**Hand-over after the site visit: LC to ST duplex fibre patch cord**

The customer is fitting new switches into rooms whose wall panels still have ST ports. They need a 5 m cord with an LC duplex plug at one end and two ST plugs at the other, one fibre to send and one to receive. Volume is 200,000 cords a year.

**Ports**
- LC: IEC 61754-20, 6.25 mm between fibres. Mating pushes the tip back 0.5 mm, at 5 to 6 N. Transceivers sit side by side at 14 mm pitch.
- ST: IEC 61754-2. The adapter barrel is 7.0 mm outside and 5.6 mm inside, with a keyway for a 1.2 mm key. Its two 1.45 mm pins measure 8.4 mm over their ends and stand 11.1 mm from the plane where the tips meet, on some panels 0.8 mm less. Contact force is 8 to 12 N.

**Light:** single-mode 9/125, 1310 and 1550 nm, at most 0.3 dB loss per connection and at least 50 dB return loss.

**Handling**
- No tools, with the rack running. One thumb frees the LC pair with under 20 N; each ST locks within a quarter turn.
- Cords get drawn back through full bundles and mustn't snag.
- A 50 N tug on the cord, or on any one leg, mustn't pull a plug out or apart.
- 500 matings.
- Each leg can be marked at both ends.

**Room:** from ferrule tip to the end of the bend protection, 55 mm at LC and 65 mm at ST. Cable guides have a 35 mm radius. The whole cord weighs under 100 g.

**Surroundings:** indoors, -20 to +70 °C. Low-smoke, halogen-free jacket; hard plastics to UL 94 V-0.

**Maker:** a manufacturer of fibre cords and their plugs. Its presses can't fill half-millimetre walls with high-temperature resins, and it has no reamer small enough for an LC ferrule's seat.

# The design

## What the ports leave open

The standards fix both faces. My choices are how each ferrule is sprung, how the user releases it, and how a tug gets past the glass.

Load cases:
- 50 N on the cord, shared by two legs, or all on one leg.
- A thumb lowering both LC latches. The ears top out 5.05 mm above the axis and the key at 3.415 mm, so they must drop 1.64 mm.
- The ferrule springs, which load the latches all the time.

The bought cord is a zipcord with two 3 mm legs and a least bend radius of 30 mm, inside the 35 mm guides. It weighs 70 g, which leaves 30 g for the plugs, so zinc is allowable at the ST end.

## Main choices

| Choice | Taken | Alternative, and why it loses |
|---|---|---|
| LC pair | Two single plugs in a clip | One double housing: slides for the inner side windows must draw into the 1.78 mm between frames. After 0.6 mm of withdrawal each, under 0.6 mm is left for the steel of both. |
| LC release | One trigger over both latches | Two bare latches: their free ends point back along the cord and hook others when it is drawn out. |
| Closing the LC housing | Slit underneath, snapped over barbs | Unslit tail: bowing a 0.52 mm wall by 0.35 mm over 3.4 mm strains it 4.8 × 0.52 × 0.35 / 3.4² ≈ 8 %, and polyetherimide yields at about 7 %. |
| ST springing | Whole body floats in a sprung nut | Sprung ferrule inside the body: the bayonet still needs its own spring, so each plug gains a spring and a barrel. |

## A sprung ferrule in a 4.47 mm frame

Each LC ferrule is pressed into a brass barrel with a 3.0 mm square flange, which can't turn in its 3.2 mm pocket. A cone on the flange centres it on a seat in the housing.

The spring has 0.4 mm wire, 2.5 mm mean diameter and 4 active coils. Rate = 70,000 × 0.4⁴ / (8 × 2.5³ × 4) = 3.6 N/mm. It is fitted 1.05 mm short, so 0.5 mm of push-back gives 3.6 × 1.55 = 5.6 N. The barrel stops on the rear body after 1.1 mm, before the spring is solid. The buffered fibre moves with it and slides in the jacket. The PTFE guide tube round the fibre moves too; it is held in the barrel's tail and ends short of the crimp post.

## Latch and trigger

The latch springs from the key as a strut 3.3 mm wide and about 0.8 mm thick. A pull puts it in compression: 50 / (3.3 × 0.76) ≈ 20 MPa, with bending on top.

The housings are polyetherimide, bought from a moulder who can fill their walls with it, as the presses here can't. V-0 polyamide could be moulded here, but with 50 N on one leg the latch reaches an estimated 50 MPa, the yield of damp polyamide. Polyetherimide yields at about 105 MPa, which leaves a margin of 105 / 50 = 2.1 at room temperature; the lower yield at +70 °C must still be worked in. Pressing bends it by an estimated 3 %, under the 7 % of yield, but 500 such bends aren't proved.

The clip's trigger is 9.2 mm wide and covers both levers, which span 8.55 mm. It is a 0.42 mm strap bent in a round loop, so the bending spreads along it, and the loop closes the gap that would catch cords. The clip's closed cells also hoop the housings' slit tails, so the rear barbs can't let go.

## The ST end: one spring for two jobs

The ferrule is fixed in the body. A spring between the body's head and the nut's flange presses the tips together and holds the adapter's pins in the nut's detents.

Rate = 70,000 × 0.6⁴ / (8 × 4.7³ × 4.5) = 2.43 N/mm. The preload is 0.70 mm, and locking slides the nut 3.18 mm, giving 2.43 × 3.88 = 9.4 N. Where the pins stand 0.8 mm nearer the tips, it is 11.4 N. Those panels need 4.98 mm of slide to clear the detent; the nut has 5.3 mm.

## Keeping the tug off the glass

At the LC end the aramid yarn is crimped on a grooved brass post, moulded into the rear body. Plastic under a standing crimp would creep. The pull goes on through four barbs to the housing and its latch, and passes the ferrule by. The barbs bear on about 2.0 mm² in all, so 50 N gives 25 MPa.

At the ST end the yarn is crimped on the body's grooved tail. The pull compresses the nut's spring until the nut's flange meets a shoulder on the body.

## Pieces, materials and processes

| Piece | Material | Process, and what it asks |
|---|---|---|
| LC housing | PEI V-0 | Moulded outside, by a moulder who can fill its 0.52 mm walls; parted down the middle so latch and windows draw sideways |
| LC rear body | PBT-GF30 V-0 | Moulded over the post; barbs on faces that draw |
| Duplex clip | PA6 V-0 | Moulded, drawn along the plugs; room for steel under the trigger |
| LC barrel | Brass C360, nickel | Turned from square bar; through bore sized by a broach, as no reamer is small enough |
| Crimp post | Brass C360 | Turned and knurled from bar of its own diameter |
| LC crimp sleeve | Brass C260 | Cut from soft tube |
| ST body | Zinc, nickel | Die-cast; ferrule seat and passage machined |
| Bayonet nut | Zinc, nickel | Die-cast; two slides form the slots |
| ST crimp sleeve | Copper, nickel | Cold-formed from wire |
| Snap washer | Stainless 301 | Blanked from hard strip |
| Springs | Stainless 304 | Coiled |
| Boots, marker rings | TPE | Moulded on core pins |

Bought: zirconia ferrules, zipcord with its buffered fibre, guide tube and shrink tube. At 400,000 a year of most plug pieces, moulds and casting dies are justified.

## Order of assembly

1. Press each ST ferrule home; add spring and nut, push the nut forward, and fit the snap washer sideways.
2. Press each LC ferrule into its barrel to a gauge at 4.95 mm stand-out; add the guide tube.
3. Thread markers, boots, clip, shrink tubes and sleeves on the cord.
4. Strip the ends, thread rear bodies and LC springs on the buffered fibres, then bond, cure and cleave.
5. Snap on the LC housings, crimp all sleeves, shrink the tubes, and seat the ST boots.
6. Polish and inspect the tips.
7. Push the clip forward until it hooks, seat the LC boots, and measure loss.

## Check against the brief

| Target | Verdict |
|---|---|
| LC and ST port sizes | Met as drawn: 6.25 mm pitch at LC; at ST a 5.4 mm head in 5.6, a nut at least 7.15 mm inside over 7.0, 8.7 mm for pins of 8.4, and a 1.2 mm key |
| LC force 5 to 6 N | 5.6 N at nominal sizes; to be tested, as a spring 8 % too strong would miss it, so its load must be held closer than that |
| ST force 8 to 12 N | 9.4 N at nominal sizes; to be tested with the nearer pins, where 11.4 N leaves only 5 % for the spring's spread; its free length must come down 0.2 mm, for 8.9 and 10.9 N |
| 14 mm transceiver pitch | Met: 12.5 mm over the clip's finger lips |
| Length 55 and 65 mm | Met: 49.4 and 58.6 mm |
| Under 100 g | Met: 85 g |
| 35 mm guides | Met: cord allows 30 mm |
| ST within a quarter turn | Met: 56° |
| No tools | Met: trigger and nuts are worked by hand |
| Thumb under 20 N | To be tested; estimated 8 to 12 N with the trigger's polyamide dry, and latches about as stiff |
| No snagging | To be tested; trigger shields both latches |
| 0.3 dB, 50 dB | To be tested. Fibres of 0.125 in bores of 0.126 mm can sit 1 µm apart: 4.34 × (1/4.6)² ≈ 0.2 dB at 1310 nm, before any error in the ferrules; 0.3 dB allows 1.2 µm in all, so their errors must be limited with the supplier |
| 50 N on the cord | To be tested at the crimps; latches estimated at 25 MPa |
| 50 N on one LC leg | To be tested; one latch reaches an estimated 50 MPa, and polyetherimide yields at about 105 MPa, less when hot |
| 50 N on one ST leg | To be tested at the crimp |
| 500 matings, -20 to +70 °C | To be tested |
| Jacket; V-0 hard plastics | Jacket met by the grade chosen; V-0 to be confirmed at the trigger's 0.42 mm and in the LC housings' 0.52 mm walls, as the rating depends on thickness |
| Marking | Met: a ring for print behind each plug |

Before release the LC latches must be proved over 500 matings and with 50 N on one leg. One weak spot of my own choice stays open: because the ST body floats, a pull above its contact force, 9.4 N, parts the tips and interrupts the light until the cord is let go. The customer must be asked whether a running link may break so; if not, the ferrule needs its own spring, in a body that the nut holds fast.

design.py (build123d, millimetres) builds the pieces and their assembly, and ends with product, the parts list, where each made piece names the folder of its shop programs.

FILE: design.py
"""LC to ST duplex fibre patch cord. In every piece Z runs from the plug's nose back to the cord, and Y is up."""
from math import radians, sin, tan

from build123d import *


DRAFT = 0.5
PLAY = 0.1
JACKET_D, BUFFER_D, FIBRE_D, FERRULE_BORE = 3.0, 0.9, 0.125, 0.126
YARN = 0.05  # a leg's 0.45 mm2 of aramid, packed hard under a crimp
GATE_FLAT_W, GATE_FLAT = 1.2, 0.15  # sinks a gate's stub below a sliding face

# LC plug face, IEC 61754-20
PITCH = 6.25
FRAME, FRAME_R = 4.47, 0.4
NOSE_BORE, NOSE_DEPTH = 3.1, 3.4
KEY_W, OVER_KEY, KEY_Z = 3.3, 5.65, 1.2
KEY_TOP = OVER_KEY - FRAME / 2
EAR_W, EAR_TOP, CATCH_Z = 4.3, 5.05, 8.6
LEVER_W = 2.3
LC_FERRULE_D, LC_FERRULE_L, LC_FERRULE_OUT, LC_TIP_D = 1.249, 6.45, 4.95, 0.75
TIP_TO_CATCH = 10.4
LC_TIP_Z = CATCH_Z - TIP_TO_CATCH
LC_FERRULE_LEAD = (1.1, 0.2)  # diameter and length of the chamfer at its back

# LC housing; places on its latch are (z, y)
BAND_Z, BAND_END, BAND_OUT, LUG_OUT, LUG_H = 12.3, 14.2, 0.1, 0.5, 1.0
HOUSING_L = 16.5  # its tail lies inside the clip
RAMP, EAR_Z, EAR_T = (6.5, 4.4), 7.6, 0.85
LEVER_STEP, LEVER_TIP = (7.1, 4.9), (12.8, 6.75)
LATCH_ROOT_Z, LATCH_GAP, LATCH_PRESS = 2.4, 0.35, 15.5
LATCH_WAIST, LEVER_FOOT, HEEL = (4.5, 2.88), (CATCH_Z, 4.05), (14.0, 6.05)  # along its underside
WINDOWS, WINDOW_H = [(8.6, 10.4), (14.3, 15.5)], 2.1  # from z to z; the second pair lies inside the clip
POCKET, POCKET_R, SLIT_W, SLIT_Z = 3.2, 0.6, 0.8, 5.2
HOUSING_GATE_Z = NOSE_DEPTH + GATE_FLAT_W / 3

# LC ferrule barrel and its spring
BARREL_Z = LC_TIP_Z + LC_FERRULE_OUT
BARREL_AF, BARREL_CORNER_D, BARREL_NOSE_D, BARREL_CONE = 3.0, 3.6, 1.9, 30
FLANGE_L, BARREL_L, BARREL_TAIL_D = 1.75, 5.05, 2.0
BARREL_BORE, BARREL_LEAD = 1.23, 0.1
GUIDE_D, GUIDE_BORE, GUIDE_L, GUIDE_SEAT_D, GUIDE_IN = 1.4, 1.1, 10, 1.35, 2
LC_TRAVEL, LC_MATED = 1.1, 0.5
LC_SPRING_Z = BARREL_Z + FLANGE_L
REAR_Z = BARREL_Z + BARREL_L + LC_TRAVEL
LC_SPRING = dict(wire=0.4, outer=2.9, active_coils=4, free_length=5.45, fitted_length=REAR_Z - LC_SPRING_Z)

# LC rear body, crimp post, sleeve and shrink tube
SPIGOT_PLAY, SNAP_PLAY, REAR_BORE = 0.02, 0.2, 1.6
BARBS, BARB_L, BARB_LAND = (0.25, 0.35), 1.1, 0.3  # the front pair is lower: the housing is stiffer near the slit's end
BLOCK, REAR_END, REAR_GATE_Z = FRAME - 0.05, 20.6, -1.6
POST_D, POST_IN, POST_OUT = 2.8, 3.2, 5.0
POST_KEY_D, POST_KEY_Z, POST_KEY_L, POST_KNURL = 2.3, -2.2, 1.2, 0.1
RIB_PITCH, RIB_GROOVE, RIB_DEPTH = 1.4, 0.6, 0.15
LC_SLEEVE_D, LC_SLEEVE_BORE, LC_SLEEVE_L, LC_CRIMP_AF, LC_CRIMP_L = 3.8, 3.2, 7.5, 3.35, 4.5
LC_BUFFER_Z, LC_JACKET_Z, BUFFER_IN = LC_TIP_Z + LC_FERRULE_L, REAR_END + POST_OUT + 0.5, 2
SHRINK_WALL, SHRINK_L = 0.15, 10

# Duplex clip; places on the middle line of its trigger are (z, y)
CLIP_W, CLIP_TOP, CLIP_R, CLIP_Z, CLIP_END = 11.9, 2.85, 0.9, BAND_END + PLAY, 19.8
LIP_Y, LIP_L = -1.5, 0.7
CLIP_CORE, CLIP_SLIT, ROOF_Z = 0.7, 0.5, 14.9
HOOK, HOOK_W, HOOK_L, TONGUE_Z = 0.3, 2.0, 0.9, 16.6
TRIGGER_W, TRIGGER_T, PAD_T, TRIGGER_R, TRIGGER_PRESS = 9.2, 0.42, 0.55, 1.0, 27
TRIGGER_TIP, TRIGGER_KNEE = (13.2, 7.15), (18.8, 5.7)
TRIGGER_ROOT, TRIGGER_LOOP = [(z, CLIP_TOP - TRIGGER_T / 2) for z in (17.1, 20.2)]

# ST plug face: the ferrule's diameter is that of IEC 61754-2
ST_FERRULE_D, ST_FERRULE_L, ST_FERRULE_OUT, ST_TIP_D = 2.499, 12.7, 7.9, 1.9
ST_FERRULE_LEAD = (2.2, 0.8)
# Head, key and nut suit an adapter with a barrel of 7.0 x 5.6 and two pins of 1.45, 8.4 over their ends
HEAD_D, HEAD_L, BOSS_D, BOSS_L = 5.4, 2.8, 3.8, 0.4
ST_KEY_W, ST_KEY_R, ST_KEY_Z = 1.2, 3.3, 1.2
NUT_BORE, PIN_SLOT_W, CAM_W, PIN_R, TIP_TO_PIN, LOCK_TURN = 7.3, 2.0, 1.7, 4.35, 11.1, 56

# Bayonet nut, from its mouth
NUT_Z, NUT_L, NUT_D = 2.6, 12.2, 8.7
KNURL_D, KNURL_Z, KNURL_L, KNURL_TEETH, KNURL_DEPTH = 10.0, 6.9, 4.0, 32, 0.35
BRIDGE_L, BRIDGE_R, BRIDGE_CURVE = 0.9, 4.95, 3.2
CAM_Z, DETENT = 4.9, PIN_SLOT_W / 2
NOTCH_W, NOTCH_L = 1.6, 2.2
RECESS_D, RECESS_L, NUT_FLANGE_T = 8.0, 0.8, 0.8

# ST body behind its head, spring, snap washer and sleeve
ST_TRAVEL = 5.3
ST_LOCKED = NUT_Z + CAM_Z - DETENT + ST_FERRULE_OUT - TIP_TO_PIN
SHANK_D, JOURNAL_D, GROOVE_D, TAIL_D, TAIL_L = 4.0, 3.5, 2.9, 3.3, 5.5
WASHER_D, WASHER_T, WASHER_BAND, THROAT = RECESS_D - 0.5, 0.5, 0.6, 2.7
WASHER_Z = NUT_Z + NUT_L - RECESS_L
ST_SPRING_END = WASHER_Z - NUT_FLANGE_T
TAIL_Z = WASHER_Z + 1.2
ST_BODY_L = TAIL_Z + TAIL_L
ST_SEAT_D, ST_SEAT_L, ST_SEAT_LEAD = 2.485, ST_FERRULE_L - ST_FERRULE_OUT, 0.15
ST_PILOT_D, ST_REAMED_L = 2.4, ST_SEAT_L - 0.5
ST_PASSAGE_D, TAIL_BORE, TAIL_BORE_L = 1.2, 1.8, 6.5
ST_SPRING = dict(wire=0.6, outer=5.3, active_coils=4.5, free_length=11.1, fitted_length=ST_SPRING_END - HEAD_L)
ST_SLEEVE_L, ST_SLEEVE_STEP = 11.5, 7.0
ST_SLEEVE_D, ST_SLEEVE_BORE, ST_SLEEVE_END_D, ST_SLEEVE_END_BORE = 4.2, 3.6, 3.8, 3.2
YARN_CRIMP_AF, YARN_CRIMP_L = 3.84, 5
JACKET_CRIMP_AF, JACKET_CRIMP_L, JACKET_SQUEEZED = 3.25, 3, 2.75
ST_BOOT_Z = WASHER_Z + WASHER_T + 2 * PLAY

# Boots: outside and bore as (diameter, z), slots as (first z, pitch, rows, width, web)
LC_BOOT_D, LC_BOOT_L, ST_BOOT_L = 5.4, 27, 36
LC_BOOT = [(LC_BOOT_D, 0), (5.2, 12), (4.2, LC_BOOT_L)]
ST_BOOT = [(6.6, 0), (6.4, 15), (4.5, ST_BOOT_L)]
LC_SLOTS, ST_SLOTS = (15.5, 1.8, 4, 0.4, 2.4), (16, 2.7, 7, 0.6, 2.7)
BOOT_GRIP_D, SHRUNK_D = 2.8, LC_SLEEVE_D + 2 * SHRINK_WALL
LC_BOOT_BEAD = [(LC_SLEEVE_D, 0), (LC_CRIMP_AF + 0.15, 0.6), (LC_CRIMP_AF + 0.15, LC_CRIMP_L - 0.3)]  # grips the crimp, ahead of the sleeve's round end
LC_BOOT_BORE = [*LC_BOOT_BEAD, (SHRUNK_D - 0.2, LC_CRIMP_L), (SHRUNK_D - 0.3, 8), (JACKET_D + 0.5, 11), (JACKET_D + 0.2, LC_BOOT_L - 5), (BOOT_GRIP_D + 0.05, LC_BOOT_L - 4), (BOOT_GRIP_D, LC_BOOT_L)]
ST_BOOT_BORE = [(ST_SLEEVE_D - 0.2, 0), (ST_SLEEVE_D - 0.35, 8.5), (ST_SLEEVE_END_D, 10), (JACKET_D + 0.2, ST_BOOT_L - 3), (BOOT_GRIP_D + 0.05, ST_BOOT_L - 2), (BOOT_GRIP_D, ST_BOOT_L)]

MARKER_L, MARKER_BORE, MARKER_WALL = 3.0, 2.8, 0.8
LOBE_AT, LOBE_R, FOLD_R = (1.55, -1.55), 1.15, 1.2

# Zipcord; jacket, yarn and buffer are drawn as one solid, and the rest of its 5 m as one short loop
LEG_PITCH, CORD_WEB = JACKET_D + 0.05, 0.8
CORD_START, CORD_HEADING, CORD_STRAIGHTS = (-2.8, 81, JACKET_D / 2), 92.3, (66, 43)
CORD_BEND_R, CORD_BENDS = 34, (47, -265, 45.5)

ST_LIE = [(25.3, 0.6, -3.5, -15), (41.4, 1.6, 2.7, 90)]
NUT_ROLL, ST_BOOT_ROLL, MARKER_ROLL = (95, -87), (-10, -110), (0, -90, 40, 15)
MARKER_Z = [REAR_END + LC_BOOT_L + 0.2] * 2 + [ST_BOOT_Z + ST_BOOT_L + gap for gap in (3.8, 0.2)]


def revolved(*outline):
    """A round body from the (diameter, z) corners of its section."""
    with BuildPart() as body:
        with BuildSketch(Plane.XZ):
            Polygon(*[(d / 2, z) for d, z in outline], align=None)
        revolve(axis=Axis.Z)
    return body.part


def tube(outer, bore, length, z=0):
    return revolved((bore, z), (outer, z), (outer, z + length), (bore, z + length))


def slab(width, *outline):
    """A body of even width from the (z, y) corners of its side view."""
    with BuildPart() as body:
        with BuildSketch(Plane.ZY):
            Polygon(*outline, align=None)
        extrude(amount=width / 2, both=True)
    return body.part


def barrel_cone(d, length, z=0):
    """A round with a coned nose: the barrel's flange, and its seat in the housing."""
    rise = (d - BARREL_NOSE_D) / 2 / tan(radians(BARREL_CONE))
    return revolved((0, z), (BARREL_NOSE_D, z), (d, z + rise), (d, z + length), (0, z + length))


def crimp(sleeve_d, across, bore, z, length):
    """A length of sleeve as a hexagon die leaves it; what sinks into the grooves under the yarn isn't drawn"""
    with BuildPart() as body:
        with BuildSketch(Plane.XY.offset(z)):
            RegularPolygon(across / 2, 6, major_radius=False)
            Circle(sleeve_d / 2, mode=Mode.INTERSECT)
            Circle(bore / 2, mode=Mode.SUBTRACT)
        extrude(amount=length)
    return body.part


def rib_grooves(start):
    """Where the three grooves that trap the yarn begin."""
    return [start + (k + 1) * RIB_PITCH - RIB_GROOVE for k in range(3)]


def make_ferrule(d, length, tip_d, lead):
    """The tip's polished dome, under 0.05 high, is drawn flat"""
    back_d, lead_l = lead
    return revolved((FERRULE_BORE, 0), (tip_d, 0), (d, 0.4), (d, length - lead_l), (back_d, length), (FERRULE_BORE, length))


def make_lc_housing():
    top = FRAME / 2
    root, catch = (LATCH_ROOT_Z, top + LATCH_GAP), (CATCH_Z, EAR_TOP)
    (ramp_z, ramp_y), (tip_z, tip_y), (heel_z, heel_y) = RAMP, LEVER_TIP, HEEL
    ear_y = ramp_y + (EAR_TOP - ramp_y) * (EAR_Z - ramp_z) / (CATCH_Z - ramp_z)
    with BuildPart() as part:
        with BuildSketch():
            RectangleRounded(FRAME, FRAME, FRAME_R)
        extrude(amount=HOUSING_L)
        chamfer(part.faces().sort_by(Axis.Z)[0].edges(), 0.2)
        # Key, and the latch that springs from it: a strut of even thickness, which bends along its length
        with BuildSketch(Plane.ZY) as key:
            with BuildLine():
                Polyline((LATCH_ROOT_Z, top), (KEY_Z, top), (KEY_Z, KEY_TOP), (LATCH_ROOT_Z, KEY_TOP))
                TangentArc((LATCH_ROOT_Z, KEY_TOP), RAMP, tangent=(1, 0))
                Polyline(RAMP, catch, LEVER_FOOT)
                ThreePointArc(LEVER_FOOT, LATCH_WAIST, root)
                TangentArc((LATCH_ROOT_Z, top), root, tangent=(-1, 0))
            make_face()
            fillet(key.vertices().group_by(Axis.X)[0].sort_by(Axis.Y)[-1], 0.3)
        extrude(amount=KEY_W / 2, both=True)
        add(slab(EAR_W, (EAR_Z, ear_y), catch, (CATCH_Z, EAR_TOP - EAR_T), (EAR_Z + 0.2, EAR_TOP - EAR_T)))
        # Lever; pressed down to the frame, it brings the ears level with the key
        add(slab(LEVER_W, RAMP, LEVER_STEP, (tip_z - 0.3, tip_y - 0.35), LEVER_TIP, (heel_z - 0.5, tip_y), (heel_z, tip_y - 0.2), HEEL, LEVER_FOOT))
        # Rear band, and the lugs that stop the plug at the adapter's face
        with BuildSketch(Plane.XY.offset(BAND_Z)):
            RectangleRounded(FRAME + 2 * BAND_OUT, FRAME, FRAME_R)
            with Locations((0, LUG_H / 2 - top)):
                RectangleRounded(FRAME + 2 * LUG_OUT, LUG_H, 0.2)
        extrude(amount=BAND_END - BAND_Z)
        add(nose_bore(), mode=Mode.SUBTRACT)
        add(barrel_room(), mode=Mode.SUBTRACT)
        for start, end in WINDOWS:
            with Locations((0, 0, (start + end) / 2)):
                Box(2 * FRAME, WINDOW_H, end - start, mode=Mode.SUBTRACT)
        with Locations((0, -top, HOUSING_GATE_Z)):
            Box(FRAME, 2 * GATE_FLAT, GATE_FLAT_W, mode=Mode.SUBTRACT)
    return part.part


def nose_bore():
    lean = NOSE_DEPTH * tan(radians(DRAFT))
    return revolved((0, 0), (NOSE_BORE + lean, 0), (NOSE_BORE - lean, NOSE_DEPTH), (0, NOSE_DEPTH))


def pocket_side(z):
    return POCKET + 2 * (z - BARREL_Z) * tan(radians(DRAFT))


def square_taper(*sections):
    """The housing's pocket, or the spigot in it, through sections (z, what is added to the side there)."""
    with BuildPart() as body:
        for z, more in sections:
            with BuildSketch(Plane.XY.offset(z)):
                RectangleRounded(pocket_side(z) + more, pocket_side(z) + more, POCKET_R + more / 2)
        loft(ruled=True)
    return body.part


def barrel_room():
    """Inside the LC housing: cone seat, square pocket with a lead-in, and the slit below that lets the walls spread over the barbs"""
    with BuildPart() as room:
        add(square_taper((BARREL_Z, 0), (HOUSING_L - 0.3, 0), (HOUSING_L, 0.2)))
        add(barrel_cone(FRAME + 1, HOUSING_L, BARREL_Z), mode=Mode.INTERSECT)
        with BuildSketch(Plane.XZ):
            with Locations((0, HOUSING_L)):
                SlotOverall(2 * (HOUSING_L - SLIT_Z), SLIT_W, rotation=90)
        extrude(amount=FRAME / 2)
    return room.part


def make_lc_barrel():
    """The ferrule is pressed into the through bore until a gauge stops it at its stand-out; epoxy then fills the bore behind it."""
    guide_z = BARREL_L - GUIDE_IN
    with BuildPart() as part:
        with BuildSketch():
            Rectangle(BARREL_AF, BARREL_AF)
        extrude(amount=FLANGE_L)
        add(barrel_cone(BARREL_CORNER_D, FLANGE_L), mode=Mode.INTERSECT)
        add(revolved((0, FLANGE_L), (BARREL_TAIL_D, FLANGE_L), (BARREL_TAIL_D, BARREL_L), (0, BARREL_L)))
        add(revolved((0, 0), (BARREL_BORE + 2 * BARREL_LEAD, 0), (BARREL_BORE, BARREL_LEAD), (BARREL_BORE, guide_z), (GUIDE_SEAT_D, guide_z),
                     (GUIDE_SEAT_D, BARREL_L - BARREL_LEAD), (GUIDE_SEAT_D + 2 * BARREL_LEAD, BARREL_L), (0, BARREL_L)), mode=Mode.SUBTRACT)
    return part.part


def make_spring(spring):
    return tube(spring["outer"], spring["outer"] - 2 * spring["wire"], spring["fitted_length"])


def make_crimp_post():
    """z = 0 is the rear body's back face. In the plastic, a groove holds the post against pull and a knurl on both lands against twist; the knurl is drawn smooth"""
    with BuildPart() as part:
        add(tube(POST_D, REAR_BORE, POST_IN + POST_OUT, -POST_IN))
        add(tube(POST_D, POST_KEY_D, POST_KEY_L, POST_KEY_Z), mode=Mode.SUBTRACT)
        for z in rib_grooves(0):
            add(tube(POST_D, POST_D - 2 * RIB_DEPTH, RIB_GROOVE, z), mode=Mode.SUBTRACT)
    return part.part


def barbs(catch, height):
    """A pair, for the windows that end at z = catch. Their crests fall toward the top, where the slit housing opens least."""
    flank, half = pocket_side(catch) / 2, WINDOW_H / 2 - PLAY
    with BuildPart() as pair:
        with BuildSketch(Plane.XZ):
            Polygon((0, catch - BARB_L), (flank - PLAY, catch - BARB_L), (flank + height, catch - BARB_LAND), (flank + height, catch), (0, catch), align=None)
            mirror(about=Plane.YZ)
        extrude(amount=half, both=True)
        with BuildSketch(Plane.XY.offset(catch)):
            Polygon((0, -half), (flank + height, -half), (flank + height, 0), (flank + height / 2, half), (0, half), align=None)
            mirror(about=Plane.YZ)
        extrude(amount=-BARB_L, mode=Mode.INTERSECT)
    return pair.part


def make_lc_rear_body():
    """z = 0 is its back face. The spigot seats the spring and fills the housing's taper; the block behind it fills the clip."""
    shoulder, notch = HOUSING_L + SNAP_PLAY, CLIP_END + SNAP_PLAY
    with BuildPart() as part:
        with BuildSketch():
            RectangleRounded(BLOCK, BLOCK, FRAME_R)
        extrude(amount=shoulder - REAR_END)
        chamfer(part.faces().sort_by(Axis.Z)[-1].edges(), 0.2)
        with Locations((0, 0, -REAR_END)):
            add(square_taper((REAR_Z, -2 * SPIGOT_PLAY), (shoulder, -2 * SPIGOT_PLAY)))
            for (_, catch), height in zip(WINDOWS, BARBS):
                add(barbs(catch, height))
            # A rib for the housing's slit, so that it goes in one way up only, and a notch for the clip's hook
            add(slab(SLIT_W - PLAY, (BAND_Z, -REAR_BORE), (BAND_Z + 1, PLAY - BLOCK / 2), (shoulder, PLAY - BLOCK / 2), (shoulder, -REAR_BORE)))
            with Locations((0, -BLOCK / 2, notch - HOOK_L / 2 - PLAY)):
                Box(HOOK_W + 4 * PLAY, 2 * HOOK + PLAY, HOOK_L + 2 * PLAY, mode=Mode.SUBTRACT)
        with Locations((BLOCK / 2, 0, REAR_GATE_Z)):
            Box(2 * GATE_FLAT, BLOCK, GATE_FLAT_W, mode=Mode.SUBTRACT)
        Cylinder(REAR_BORE / 2, 2 * REAR_END, mode=Mode.SUBTRACT)
        add(make_crimp_post(), mode=Mode.SUBTRACT)
    return part.part


def make_lc_sleeve(crimped=True):
    with BuildPart() as part:
        add(tube(LC_SLEEVE_D, LC_SLEEVE_BORE, LC_SLEEVE_L))
        if crimped:
            split(bisect_by=Plane.XY.offset(LC_CRIMP_L), keep=Keep.TOP)
            add(crimp(LC_SLEEVE_D, LC_CRIMP_AF, POST_D + 2 * YARN, 0, LC_CRIMP_L))
    return part.part


def make_shrink_tube():
    """As shrunk on the sleeve's end and on the jacket; its grip is drawn as a bore 0.1 too small"""
    lap = LC_SLEEVE_L - LC_CRIMP_L
    inside = [(LC_SLEEVE_D, 0), (LC_SLEEVE_D, lap), (JACKET_D, lap + 1.5), (JACKET_D, SHRINK_L)]
    return revolved(*[(d - 0.1, z) for d, z in inside], *[(d + 2 * SHRINK_WALL, z) for d, z in reversed(inside)])


def trigger_line():
    """Back along the roof, round a loop, up the leg and forward along the pad."""
    return FilletPolyline(TRIGGER_ROOT, TRIGGER_LOOP, TRIGGER_KNEE, TRIGGER_TIP, radius=TRIGGER_R)


def clip_reliefs():
    """Cuts from the clip's back that free the trigger's root in the roof, and a tongue in each floor"""
    with BuildPart() as room:
        with BuildSketch(Plane.XY.offset(CLIP_END)):
            with Locations((0, CLIP_TOP)):
                Rectangle(TRIGGER_W + 2 * CLIP_SLIT, 2 * (CLIP_TOP - BLOCK / 2 + FRAME_R))
        extrude(amount=TRIGGER_ROOT[0] - CLIP_END)
        with BuildSketch(Plane.XY.offset(CLIP_END)):
            with Locations((PITCH / 2, -CLIP_TOP), (-PITCH / 2, -CLIP_TOP)), GridLocations(HOOK_W + CLIP_SLIT, 0, 2, 1):
                Rectangle(CLIP_SLIT, 2 * (CLIP_TOP - BLOCK / 2))
        extrude(amount=TONGUE_Z - CLIP_END)
    return room.part

def make_duplex_clip():
    """Two closed cells, pushed on from behind: each hoops a housing's tail and its rear body, and holds them in line."""
    floor, pad = -BLOCK / 2, Edge.make_line(TRIGGER_TIP, TRIGGER_KNEE)
    up = (pad % 0).rotate(Axis.Z, 90)
    with BuildSketch() as section:
        RectangleRounded(CLIP_W, 2 * CLIP_TOP, CLIP_R)
        with GridLocations(PITCH, 0, 2, 1):
            RectangleRounded(BLOCK, BLOCK, FRAME_R, mode=Mode.SUBTRACT)
        SlotOverall(BLOCK, CLIP_CORE, rotation=90, mode=Mode.SUBTRACT)
    cells, line = extrude(section.sketch, CLIP_END - CLIP_Z, taper=DRAFT), trigger_line()
    with BuildPart() as part:
        with Locations(Pos(0, 0, CLIP_END) * Rot(0, 180, 0)):
            add(cells)
        add(clip_reliefs(), mode=Mode.SUBTRACT)
        with Locations((0, CLIP_TOP, CLIP_Z)):  # Room for the levers' ends as they come down
            Box(TRIGGER_W, 2 * (CLIP_TOP + floor + FRAME_R), 2 * (ROOF_Z - CLIP_Z), mode=Mode.SUBTRACT)
        with GridLocations(PITCH, 0, 2, 1):  # Hooks on the tongues
            add(slab(HOOK_W, (CLIP_END - HOOK_L, floor - PLAY), (CLIP_END - HOOK, floor + HOOK), (CLIP_END, floor + HOOK), (CLIP_END, floor - PLAY)))
        with BuildSketch(Plane.ZY):
            trace(line, TRIGGER_T)
            SlotArc(pad.trim(0, 0.75).translate(up * (PAD_T - TRIGGER_T) / 2), PAD_T)
            with Locations(*[pad @ (0.15 + 0.2 * k) + up * (PAD_T - TRIGGER_T / 2) for k in range(3)]):  # Thumb ribs
                Polygon((0, 0), (0, -0.3), (0.6, -0.3), (0.45, -0.02), align=None)
        extrude(amount=TRIGGER_W / 2, both=True)
        # Finger lip at the lower rear corners
        with BuildSketch(Plane.XY.offset(CLIP_END)):
            with Locations((CLIP_W / 2, LIP_Y), (-CLIP_W / 2, LIP_Y)):
                RectangleRounded(0.6, 1.2, 0.2)
        extrude(amount=-LIP_L)
    return part.part


def make_boot(outside, bore, slots):
    """Rows of slots, each a quarter turn from the last, let the boot bend."""
    first, pitch, rows, width, web = slots
    with BuildPart() as part:
        add(revolved(*outside, *reversed(bore)))
        fillet(part.edges().group_by(Axis.Z)[-1].sort_by(SortBy.RADIUS)[-1], 0.3)
        for row in range(rows):
            with BuildSketch(Plane.XY.offset(first + row * pitch)):
                with PolarLocations(web / 2 + 2, 2, start_angle=90 * (row + 1)):
                    Rectangle(4, 8)
            extrude(amount=width, mode=Mode.SUBTRACT)
    return part.part


def make_lc_boot():
    return make_boot(LC_BOOT, LC_BOOT_BORE, LC_SLOTS)


def make_st_boot():
    return make_boot(ST_BOOT, ST_BOOT_BORE, ST_SLOTS)


def make_st_body(machined=True):
    stop = ST_SPRING_END - ST_TRAVEL
    with BuildPart() as part:
        add(revolved((0, 0), (BOSS_D - 0.4, 0), (BOSS_D, BOSS_L), (HEAD_D - 0.6, BOSS_L), (HEAD_D, BOSS_L + 0.3), (HEAD_D, HEAD_L), (SHANK_D, HEAD_L), (SHANK_D, stop),
                     (JOURNAL_D, stop), (JOURNAL_D, TAIL_Z), (TAIL_D, TAIL_Z), (TAIL_D, ST_BODY_L - 0.3), (TAIL_D - 0.3, ST_BODY_L), (0, ST_BODY_L)))
        add(slab(ST_KEY_W, (ST_KEY_Z, 0), (ST_KEY_Z, ST_KEY_R - 0.3), (ST_KEY_Z + 0.3, ST_KEY_R), (HEAD_L, ST_KEY_R), (HEAD_L, 0)))
        add(tube(JOURNAL_D, GROOVE_D, WASHER_T + 1.5 * PLAY, WASHER_Z - 1.5 * PLAY), mode=Mode.SUBTRACT)
        for z in rib_grooves(TAIL_Z):
            add(tube(TAIL_D, TAIL_D - 2 * RIB_DEPTH, RIB_GROOVE, z), mode=Mode.SUBTRACT)
        add(tail_bore(), mode=Mode.SUBTRACT)
        if machined:  # Ferrule seat with its lead-in and flat floor, and the passage for the buffered fibre
            add(revolved((0, 0), (ST_SEAT_D + 2 * ST_SEAT_LEAD, 0), (ST_SEAT_D, ST_SEAT_LEAD), (ST_SEAT_D, ST_REAMED_L), (ST_PILOT_D, ST_REAMED_L), (ST_PILOT_D, ST_SEAT_L),
                         (ST_PASSAGE_D, ST_SEAT_L), (ST_PASSAGE_D, ST_BODY_L), (0, ST_BODY_L)), mode=Mode.SUBTRACT)
    return part.part


def tail_bore():
    return revolved((0, ST_BODY_L), (TAIL_BORE, ST_BODY_L), (TAIL_BORE - 0.5, ST_BODY_L - TAIL_BORE_L), (0, ST_BODY_L - TAIL_BORE_L))


def pin_slot():
    """One J slot, seen along Y: straight in, across, and forward into the detent."""
    side, half = (NUT_BORE + NUT_D) / 4 * sin(radians(LOCK_TURN / 2)), PIN_SLOT_W / 2
    cam, back = CAM_Z - CAM_W / 2, CAM_Z + CAM_W / 2
    with BuildPart() as slot:
        with BuildSketch(Plane.ZX) as outline:
            Polygon((BRIDGE_L, side + half), (back, side + half), (back, -side - half), (cam, -side - half), (cam, side - half), (BRIDGE_L, side - half), align=None)
            fillet(outline.vertices().group_by(Axis.X)[-1], half)
            with Locations((cam, -side)):
                Circle(DETENT)
        extrude(amount=KNURL_D)
    return slot.part


def nut_bore():
    """The room for adapter and spring, the ways for the pins under the bridges, and square to them the notch that lines up with the key."""
    depth = NUT_L - RECESS_L - NUT_FLANGE_T
    with BuildPart() as room:
        add(revolved((0, 0), (NUT_BORE + 0.1, 0), (NUT_BORE - 0.15, depth), (0, depth)))
        with BuildSketch():
            Rectangle(CAM_W, 2 * KNURL_D, rotation=-LOCK_TURN / 2)
            Circle(PIN_R, mode=Mode.INTERSECT)
        extrude(amount=BRIDGE_L)
        with BuildSketch():
            with PolarLocations(NUT_D / 2, 1, start_angle=180 - LOCK_TURN / 2):
                Rectangle(3, NOTCH_W)
        extrude(amount=NOTCH_L, taper=2)
    return room.part


def make_bayonet_nut():
    knurl_end = KNURL_Z + KNURL_L
    with BuildPart() as part:
        add(revolved((JOURNAL_D + 2 * PLAY, 0), (NUT_D - 0.5, 0), (NUT_D - 0.1, 0.3), (NUT_D + 0.1, KNURL_Z), (KNURL_D - 0.8, KNURL_Z), (KNURL_D - 0.1, KNURL_Z + 0.4),
                     (KNURL_D, knurl_end), (KNURL_D - 0.1, NUT_L - 0.3), (KNURL_D - 0.7, NUT_L), (RECESS_D + 0.2, NUT_L), (RECESS_D, NUT_L - RECESS_L), (JOURNAL_D + 2 * PLAY, NUT_L - RECESS_L)))
        with BuildSketch(Plane.XY.offset(KNURL_Z)):
            with PolarLocations(KNURL_D / 2 + 0.2, KNURL_TEETH):
                RegularPolygon(0.2 + KNURL_DEPTH, 4)
        extrude(amount=KNURL_L, taper=1, mode=Mode.SUBTRACT)
        with BuildSketch():  # Bridges over the pins' ways
            with PolarLocations(BRIDGE_R - BRIDGE_CURVE, 2, start_angle=90 - LOCK_TURN / 2):
                Circle(BRIDGE_CURVE)
        extrude(amount=BRIDGE_L)
        add(nut_bore(), mode=Mode.SUBTRACT)
        with PolarLocations(0, 2):
            add(pin_slot(), mode=Mode.SUBTRACT)
    return part.part


def make_snap_washer():
    """Three prongs on an open band; the throat springs over the groove's floor, and the nut's recess then shuts it in."""
    relief = WASHER_D / 2 - WASHER_BAND - GROOVE_D / 2 + 0.4
    mouth = [(0, THROAT / 2), (1, THROAT / 2), (WASHER_D / 2, THROAT / 2 + 0.7)]
    band = CenterArc((0, 0), (WASHER_D - relief) / 2 - WASHER_BAND, 118, 20)
    with BuildPart() as part:
        with BuildSketch():
            Circle(WASHER_D / 2)
            Circle(GROOVE_D / 2, mode=Mode.SUBTRACT)
            for arc in (band, band.mirror(Plane.XZ)):
                SlotArc(arc, relief, mode=Mode.SUBTRACT)
            Polygon(*[(x, -y) for x, y in mouth], *reversed(mouth), align=None, mode=Mode.SUBTRACT)
            offset(amount=-WASHER_T / 2)
            offset(amount=WASHER_T / 2)
        extrude(amount=WASHER_T)
    return part.part


def st_sleeve_section():
    """From the inner end of the step, round the wall, to the narrow bore's mouth."""
    step = ST_SLEEVE_STEP
    return [(ST_SLEEVE_END_BORE, step + 0.5), (ST_SLEEVE_BORE, step), (ST_SLEEVE_BORE, 0), (ST_SLEEVE_D, 0), (ST_SLEEVE_D, step),
            (ST_SLEEVE_END_D, step + 0.6), (ST_SLEEVE_END_D, ST_SLEEVE_L), (ST_SLEEVE_END_BORE, ST_SLEEVE_L)]


def make_st_sleeve(crimped=True):
    yarn, jacket = YARN_CRIMP_L, JACKET_CRIMP_L
    with BuildPart() as part:
        add(revolved(*st_sleeve_section()))
        if crimped:
            split(bisect_by=Plane.XY.offset(yarn), keep=Keep.TOP)
            split(bisect_by=Plane.XY.offset(ST_SLEEVE_L - jacket), keep=Keep.BOTTOM)
            add(crimp(ST_SLEEVE_D, YARN_CRIMP_AF, TAIL_D + 2 * YARN, 0, yarn))
            add(crimp(ST_SLEEVE_END_D, JACKET_CRIMP_AF, JACKET_SQUEEZED, ST_SLEEVE_L - jacket, jacket))
    return part.part


def make_marker():
    """A soft ring, stretched over the jacket; its folded side gives."""
    x, y = LOBE_AT
    fold = (0, -MARKER_BORE / 2 - MARKER_WALL - FOLD_R)
    with BuildPart() as part:
        for inset, mode in ((0, Mode.ADD), (MARKER_WALL, Mode.SUBTRACT)):
            with BuildSketch():
                Circle(MARKER_BORE / 2 + MARKER_WALL - inset)
                with Locations((x, y), (-x, y)):
                    Circle(LOBE_R - inset)
                make_hull()
                with Locations(fold):
                    Circle(FOLD_R + inset, mode=Mode.SUBTRACT)
            extrude(amount=MARKER_L, mode=mode)
    return part.part


def plug_at(x, y, z, heading=0, roll=0):
    return Pos(x, y, z) * Rot(0, 0, 180 + heading) * Rot(90, 0, 0) * Rot(0, 0, roll)


def along(plug, z, roll=0):
    return plug * Pos(0, 0, z) * Rot(0, 0, roll)


def point(plug, z, y=0):
    return (plug * Pos(0, y, z)).position


def way(plug, x=0, z=0):
    return (plug * Pos(x, 0, z)).position - plug.position


def make_lc_buffer():
    """The end of a leg's buffered fibre: bonded in the barrel, it slides in the jacket with the ferrule"""
    with BuildPart() as part:
        with BuildSketch(Plane.XY.offset(LC_BUFFER_Z)):
            Circle(BUFFER_D / 2)
        extrude(amount=LC_JACKET_Z + BUFFER_IN - LC_BUFFER_Z)
    return part.part


def stripped_ends():
    """Sections of the cord inside an LC plug (room for the buffer, yarn over the post) and an ST plug (buffer, jacket as crimped)"""
    yarn, room = REAR_END + 0.2, LC_JACKET_Z + BUFFER_IN + 2 * LC_TRAVEL
    st_jacket, sleeve_end = TAIL_Z + ST_SLEEVE_STEP + 1, TAIL_Z + ST_SLEEVE_L
    return ([(0, room), (BUFFER_D + PLAY, room), (BUFFER_D + PLAY, LC_JACKET_Z), (POST_D, LC_JACKET_Z), (POST_D, yarn), (POST_D + 2 * YARN, yarn),
             (POST_D + 2 * YARN, LC_JACKET_Z - 0.5), (JACKET_D, LC_JACKET_Z)],
            [(0, ST_SEAT_L), (BUFFER_D, ST_SEAT_L), (BUFFER_D, st_jacket), (JACKET_SQUEEZED, st_jacket), (JACKET_SQUEEZED, sleeve_end), (JACKET_D, sleeve_end + 0.5)])


def make_zipcord(plugs):
    """The zipped run, split at each end into two legs that go to the plugs."""
    with BuildLine() as line:
        last = PolarLine((0, 0), CORD_STRAIGHTS[0], CORD_HEADING)
        for angle in CORD_BENDS:
            last = JernArc(last @ 1, last % 1, CORD_BEND_R, angle)
        Line(last @ 1, last @ 1 + (last % 1) * CORD_STRAIGHTS[1])
    run = Pos(CORD_START) * line.wire()
    forks = [Plane(run @ t, x_dir=(run % t).cross(Vector(0, 0, sense)), z_dir=(run % t) * sense) for t, sense in ((0, 1), (1, -1))]
    with BuildPart() as part:
        with BuildSketch(forks[0]):
            with GridLocations(LEG_PITCH, 0, 2, 1):
                Circle(JACKET_D / 2)
            Rectangle(LEG_PITCH, CORD_WEB)
        sweep(path=run)
        for k, plug in enumerate(plugs):
            fork, free, side = forks[k // 2], MARKER_Z[k] + MARKER_L, k % 2 - 0.5
            add(plug * revolved(*stripped_ends()[k // 2], (JACKET_D, free), (0, free)))
            with BuildLine() as leg:
                Spline(point(plug, free), fork.origin + fork.x_dir * side * LEG_PITCH, tangents=[way(plug, z=1), fork.z_dir])
            with BuildSketch(along(plug, free)):
                Circle(JACKET_D / 2)
            sweep(path=leg.line)
    return part.part


if __name__ == "__main__":
    duplex = plug_at(0, 0, CLIP_TOP)
    lc = [duplex * Pos(x, 0, 0) for x in (PITCH / 2, -PITCH / 2)]
    st = [plug_at(x, y, KNURL_D / 2, heading, roll) for x, y, heading, roll in ST_LIE]

    lc_ferrule, buffer = make_ferrule(LC_FERRULE_D, LC_FERRULE_L, LC_TIP_D, LC_FERRULE_LEAD), make_lc_buffer()
    st_ferrule = make_ferrule(ST_FERRULE_D, ST_FERRULE_L, ST_TIP_D, ST_FERRULE_LEAD)
    housing, barrel, guide, lc_spring = make_lc_housing(), make_lc_barrel(), tube(GUIDE_D, GUIDE_BORE, GUIDE_L), make_spring(LC_SPRING)
    rear, post, lc_sleeve, shrink, lc_boot = make_lc_rear_body(), make_crimp_post(), make_lc_sleeve(), make_shrink_tube(), make_lc_boot()
    body, nut, st_spring, washer = make_st_body(), make_bayonet_nut(), make_spring(ST_SPRING), make_snap_washer()
    st_sleeve, st_boot, marker = make_st_sleeve(), make_st_boot(), make_marker()

    assembly = Compound(children=[
        Location() * make_zipcord(lc + st),  # Zipcord-1
        *[p * buffer for p in lc],  # Buffered fibre
        *[p * housing for p in lc],  # LC housing
        *[along(p, LC_TIP_Z) * lc_ferrule for p in lc],  # LC ferrule
        *[along(p, BARREL_Z) * barrel for p in lc],  # LC barrel
        *[along(p, BARREL_Z + BARREL_L - GUIDE_IN) * guide for p in lc],  # Guide tube
        *[along(p, LC_SPRING_Z) * lc_spring for p in lc],  # LC spring
        *[along(p, REAR_END) * rear for p in lc],  # LC rear body
        *[along(p, REAR_END) * post for p in lc],  # Crimp post
        *[along(p, REAR_END) * lc_sleeve for p in lc],  # LC crimp sleeve
        *[along(p, REAR_END + LC_CRIMP_L) * shrink for p in lc],  # Shrink tube
        *[along(p, REAR_END) * lc_boot for p in lc],  # LC boot
        duplex * make_duplex_clip(),  # Duplex clip-1
        *[p * body for p in st],  # ST body
        *[along(p, -ST_FERRULE_OUT) * st_ferrule for p in st],  # ST ferrule
        *[along(p, HEAD_L) * st_spring for p in st],  # ST spring
        *[along(p, NUT_Z, roll) * nut for p, roll in zip(st, NUT_ROLL)],  # Bayonet nut
        *[along(p, WASHER_Z) * washer for p in st],  # Snap washer
        *[along(p, TAIL_Z) * st_sleeve for p in st],  # ST crimp sleeve
        *[along(p, ST_BOOT_Z, roll) * st_boot for p, roll in zip(st, ST_BOOT_ROLL)],  # ST boot
        *[along(p, z, roll) * marker for p, z, roll in zip(lc + st, MARKER_Z, MARKER_ROLL)],  # Marker ring
    ])

    def onto(plug, name, travel):
        """A step in which a piece comes over the cord's end, from the plug's nose."""
        return {"put": [name], "from": way(plug, z=-1), "travel": travel}

    def lc_steps(n, p):
        # The rear body isn't slid on its post but moulded round it, and the buffered fibre comes in the cord
        return [{"group": f"ferrule {n}", "steps": [{"put": [f"Guide tube-{n}"]}, onto(p, f"LC barrel-{n}", 5), onto(p, f"LC ferrule-{n}", 10)]},
                {"group": f"LC {n}", "steps": [{"put": [f"Crimp post-{n}"]}, *[onto(p, name, travel) for name, travel in [
                    (f"LC rear body-{n}", 8), (f"LC spring-{n}", 8), (f"@ferrule {n}", 15), (f"LC housing-{n}", 25)]]]},
                *[onto(p, f"{name}-{n}", travel) for name, travel in [("Buffered fibre", 26), ("Marker ring", 50), ("LC boot", 55), ("Shrink tube", 72), ("LC crimp sleeve", 78)]]]

    def st_steps(n, p):
        return [{"group": f"ST {n}", "steps": [
                    {"put": [f"ST body-{n}"]}, onto(p, f"ST ferrule-{n}", 8),
                    *[{"put": [f"{name}-{n}"], "from": way(p, z=1), "travel": travel} for name, travel in (("ST spring", 19), ("Bayonet nut", 30))],
                    {"put": [f"Snap washer-{n}"], "from": way(p, x=-1), "travel": 8, "aside": {f"Bayonet nut-{n}": way(p, z=-RECESS_L - 0.2)}}]},
                *[onto(p, name, travel) for name, travel in [(f"Marker ring-{n + 2}", 56), (f"ST boot-{n}", 60), (f"ST crimp sleeve-{n}", 76), (f"@ST {n}", 110)]]]

    BLUE, PAIR = "#3580a3 plastic", (1, 2)
    product = {
        "name": "LC to ST duplex fibre patch cord",
        "yearly": 200000,
        "pieces": {
            "LC housing": {"folder": "lc_housing", "material": "PEI V0", "finish": BLUE},
            "LC rear body": {"folder": "lc_rear_body", "material": "PBT-GF30 V0", "finish": BLUE},
            "Duplex clip": {"folder": "duplex_clip", "material": "PA6 V0", "finish": BLUE},
            "LC barrel": {"folder": "lc_barrel", "material": "brass C360", "finish": "nickel"},
            "Crimp post": {"folder": "crimp_post", "material": "brass C360", "finish": "brass"},
            "LC spring": {"folder": "lc_spring", "material": "stainless steel 304", "finish": "stainless steel"},
            "LC crimp sleeve": {"folder": "lc_sleeve", "material": "brass C260", "finish": "brass", "set": True},
            "LC boot": {"folder": "lc_boot", "material": "TPE", "finish": "#e6dfcf plastic"},
            "ST body": {"folder": "st_body", "material": "zinc", "finish": "nickel"},
            "Bayonet nut": {"folder": "bayonet_nut", "material": "zinc", "finish": "nickel"},
            "ST spring": {"folder": "st_spring", "material": "stainless steel 304", "finish": "stainless steel"},
            "Snap washer": {"folder": "snap_washer", "material": "stainless spring steel 301", "finish": "stainless steel"},
            "ST crimp sleeve": {"folder": "st_sleeve", "material": "copper", "finish": "nickel", "set": True},
            "ST boot": {"folder": "st_boot", "material": "TPE", "finish": "#2e2c2d plastic"},
            "Marker ring": {"folder": "marker", "material": "TPE", "finish": "#fbbf55 plastic"},
            "LC ferrule": {"bought": "zirconia ferrule 1.249 x 6.45, single-mode", "material": "ceramic", "finish": "#eeebe6 plastic", "grams": 0.05},
            "ST ferrule": {"bought": "zirconia ferrule 2.499 x 12.7, single-mode", "material": "ceramic", "finish": "#eeebe6 plastic", "grams": 0.37},
            "Guide tube": {"bought": "PTFE tube 1.4 x 1.1, 10 long", "material": "PTFE", "finish": "white plastic", "grams": 0.01},
            "Shrink tube": {"bought": "ultra-thin heat-shrink tube 4.8 / 2.4, 10 long", "material": "polyolefin", "finish": "#f0cd25 plastic", "grams": 0.02, "flexible": True},
            "Zipcord": {"bought": "duplex zipcord 2 x 3.0, 9/125 single-mode fibre, LSZH jacket", "material": "LSZH polyolefin, aramid and glass", "finish": "#f0cd25 plastic", "grams": 70},
            "Buffered fibre": {"bought": "tight-buffered fibre 0.9, 9/125 single-mode", "material": "polyester on glass", "finish": "white plastic", "grams": 0.02},
        },
        "bodies": {"frame": [],
                   **{f"ferrule {n}": [f"LC ferrule-{n}", f"LC barrel-{n}", f"Guide tube-{n}", f"Buffered fibre-{n}"] for n in PAIR},
                   **{f"nut {n}": [f"Bayonet nut-{n}"] for n in PAIR}},

        "joins": [[f"{a}-{n}", f"{b}-{n}", how] for n in PAIR for a, b, how in [
            ("LC ferrule", "LC barrel", "press"), ("Guide tube", "LC barrel", "press"), ("Buffered fibre", "LC barrel", "glue"), ("LC rear body", "Crimp post", "overmould"),
            ("LC housing", "LC rear body", "snap"), ("Shrink tube", "LC crimp sleeve", "press"),
            ("LC boot", "Shrink tube", "press"), ("ST ferrule", "ST body", "press"), ("Snap washer", "ST body", "snap"),
            ("ST crimp sleeve", "ST body", "crimp"), ("ST boot", "ST crimp sleeve", "press")]]
        + [["Duplex clip-1", f"LC rear body-{n}", "snap"] for n in PAIR]
        + [[f"{a}-{n}", "Zipcord-1", how] for n in PAIR for a, how in [
            ("LC crimp sleeve", "crimp"), ("Crimp post", "crimp"), ("Shrink tube", "press"), ("ST crimp sleeve", "crimp"), ("ST body", "glue")]]
        + [[f"Marker ring-{k}", "Zipcord-1", "press"] for k in (1, 2, 3, 4)],
        "joints": [{"name": f"ferrule {n}", "type": "slide", "on": "frame", "moves": f"ferrule {n}", "at": point(p, BARREL_Z), "axis": way(p, z=1), "range": [0, LC_TRAVEL]}
                   for n, p in zip(PAIR, lc)]
        # Off the adapter a nut spins freely and its spring returns it; locked, its detents hold it on the adapter's pins
        + [{"name": f"nut {n}", "type": "turn-slide", "on": "frame", "moves": f"nut {n}", "at": point(p, ST_SPRING_END), "axis": way(p, z=1), "range": [-ST_TRAVEL, 0], "holds_by": "hand"}
           for n, p in zip(PAIR, st)],
        "limbs": [{"name": "trigger", "of": "Duplex clip-1", "box": [[-CLIP_W / 2, CLIP_TOP + TRIGGER_T, TRIGGER_TIP[0] - 1], [CLIP_W / 2, TRIGGER_TIP[1] + 1, REAR_END]],
                   "at": point(duplex, CLIP_END - TRIGGER_T / 2, CLIP_TOP + TRIGGER_T), "axis": [1, 0, 0], "range": [0, TRIGGER_PRESS]}]
        + [{"name": f"latch {n}", "of": f"LC housing-{n}", "box": [[-FRAME / 2, FRAME / 2 + LATCH_GAP / 2, LATCH_ROOT_Z], [FRAME / 2, LEVER_TIP[1] + 1, BAND_END]],
            "at": point(p, LATCH_ROOT_Z, (FRAME / 2 + LATCH_GAP + KEY_TOP) / 2), "axis": [-1, 0, 0], "range": [0, LATCH_PRESS]} for n, p in zip(PAIR, lc)],
        "followers": [{"joint": f"latch {n}", "between": [f"latch {n}", "trigger"], "toward": -1} for n in PAIR],
        "stops": [stop for n in PAIR for stop in [
            {"joint": f"ferrule {n}", "at": 0, "between": [f"LC barrel-{n}", f"LC housing-{n}"]},
            {"joint": f"ferrule {n}", "at": LC_TRAVEL, "between": [f"LC barrel-{n}", f"LC rear body-{n}"]},
            {"joint": f"latch {n}", "at": LATCH_PRESS, "between": [f"latch {n}", f"LC housing-{n}"]},
            {"joint": f"nut {n}.slide", "at": 0, "between": [f"Bayonet nut-{n}", f"Snap washer-{n}"]},
            {"joint": f"nut {n}.slide", "at": -ST_TRAVEL, "between": [f"Bayonet nut-{n}", f"ST body-{n}"]}]],
        "springs": [{"copy": f"LC spring-{n}", "from": [f"ferrule {n}", point(p, LC_SPRING_Z)], "to": ["frame", point(p, REAR_Z)]} for n, p in zip(PAIR, lc)]
        + [{"copy": f"ST spring-{n}", "from": ["frame", point(p, HEAD_L)], "to": [f"nut {n}", point(p, ST_SPRING_END)]} for n, p in zip(PAIR, st)],
        # The bare glass, bonded in each ferrule out to its polished tip
        "cables": [{"d": FIBRE_D, "finish": "clear", "through": [[holder, point(p, tip), way(p, z=1)], [holder, point(p, back), way(p, z=1)]]}
                   for n in PAIR for p, holder, tip, back in [(lc[n - 1], f"ferrule {n}", LC_TIP_Z, LC_BUFFER_Z), (st[n - 1], "frame", -ST_FERRULE_OUT, ST_SEAT_L)]],
        # Markers, boots, tubes, sleeves and the clip wait far up the cord, and come to their places after the fibre is bonded; the clip goes on after crimping
        "order": [{"put": ["Zipcord-1"]}, *[step for n in PAIR for step in lc_steps(n, lc[n - 1]) + st_steps(n, st[n - 1])],
                  {"group": "duplex", "steps": [{"put": ["Duplex clip-1"]}, *[onto(duplex, f"@LC {n}", 20) for n in PAIR]]}, onto(duplex, "@duplex", 110)],
        "show": [{"move": {"trigger": TRIGGER_PRESS}, "seconds": 0.8}, {"move": {"trigger": 0}, "seconds": 0.6},
                 {"move": {f"ferrule {n}": LC_MATED for n in PAIR}, "seconds": 0.5}, {"move": {f"ferrule {n}": 0 for n in PAIR}, "seconds": 0.5},
                 *[{"move": {f"nut {n}.{motion}": value for n in PAIR}, "seconds": 0.6} for motion, value in [
                     ("slide", -ST_LOCKED - DETENT), ("turn", -LOCK_TURN), ("slide", -ST_LOCKED), ("slide", -ST_LOCKED - DETENT), ("turn", 0), ("slide", 0)]]],
        "stands": False,  # it hangs by its plugs
        # The mass is that of the whole 5 m; "swap" is the LC end's, and each ST nut is pushed, turned and pulled
        "spec": {"mates": [["LC housing-1", "LC duplex plug"], ["ST body-1", "ST plug, IEC 61754-2"]], "grams": 85,
                 "work": [{"drive": "trigger", "by": "finger", "out": "latch 1", "travel": LATCH_PRESS - 0.5}],
                 "swap": {"pull": [0, 1, 0], "grip": "Duplex clip-1", "release": "trigger", "tools": False},
                 "loads": [{"on": "Crimp post-1", "newtons": 50, "way": [0, 1, 0]}, {"on": "ST crimp sleeve-1", "newtons": 50, "way": way(st[0], z=1)}]},
    }
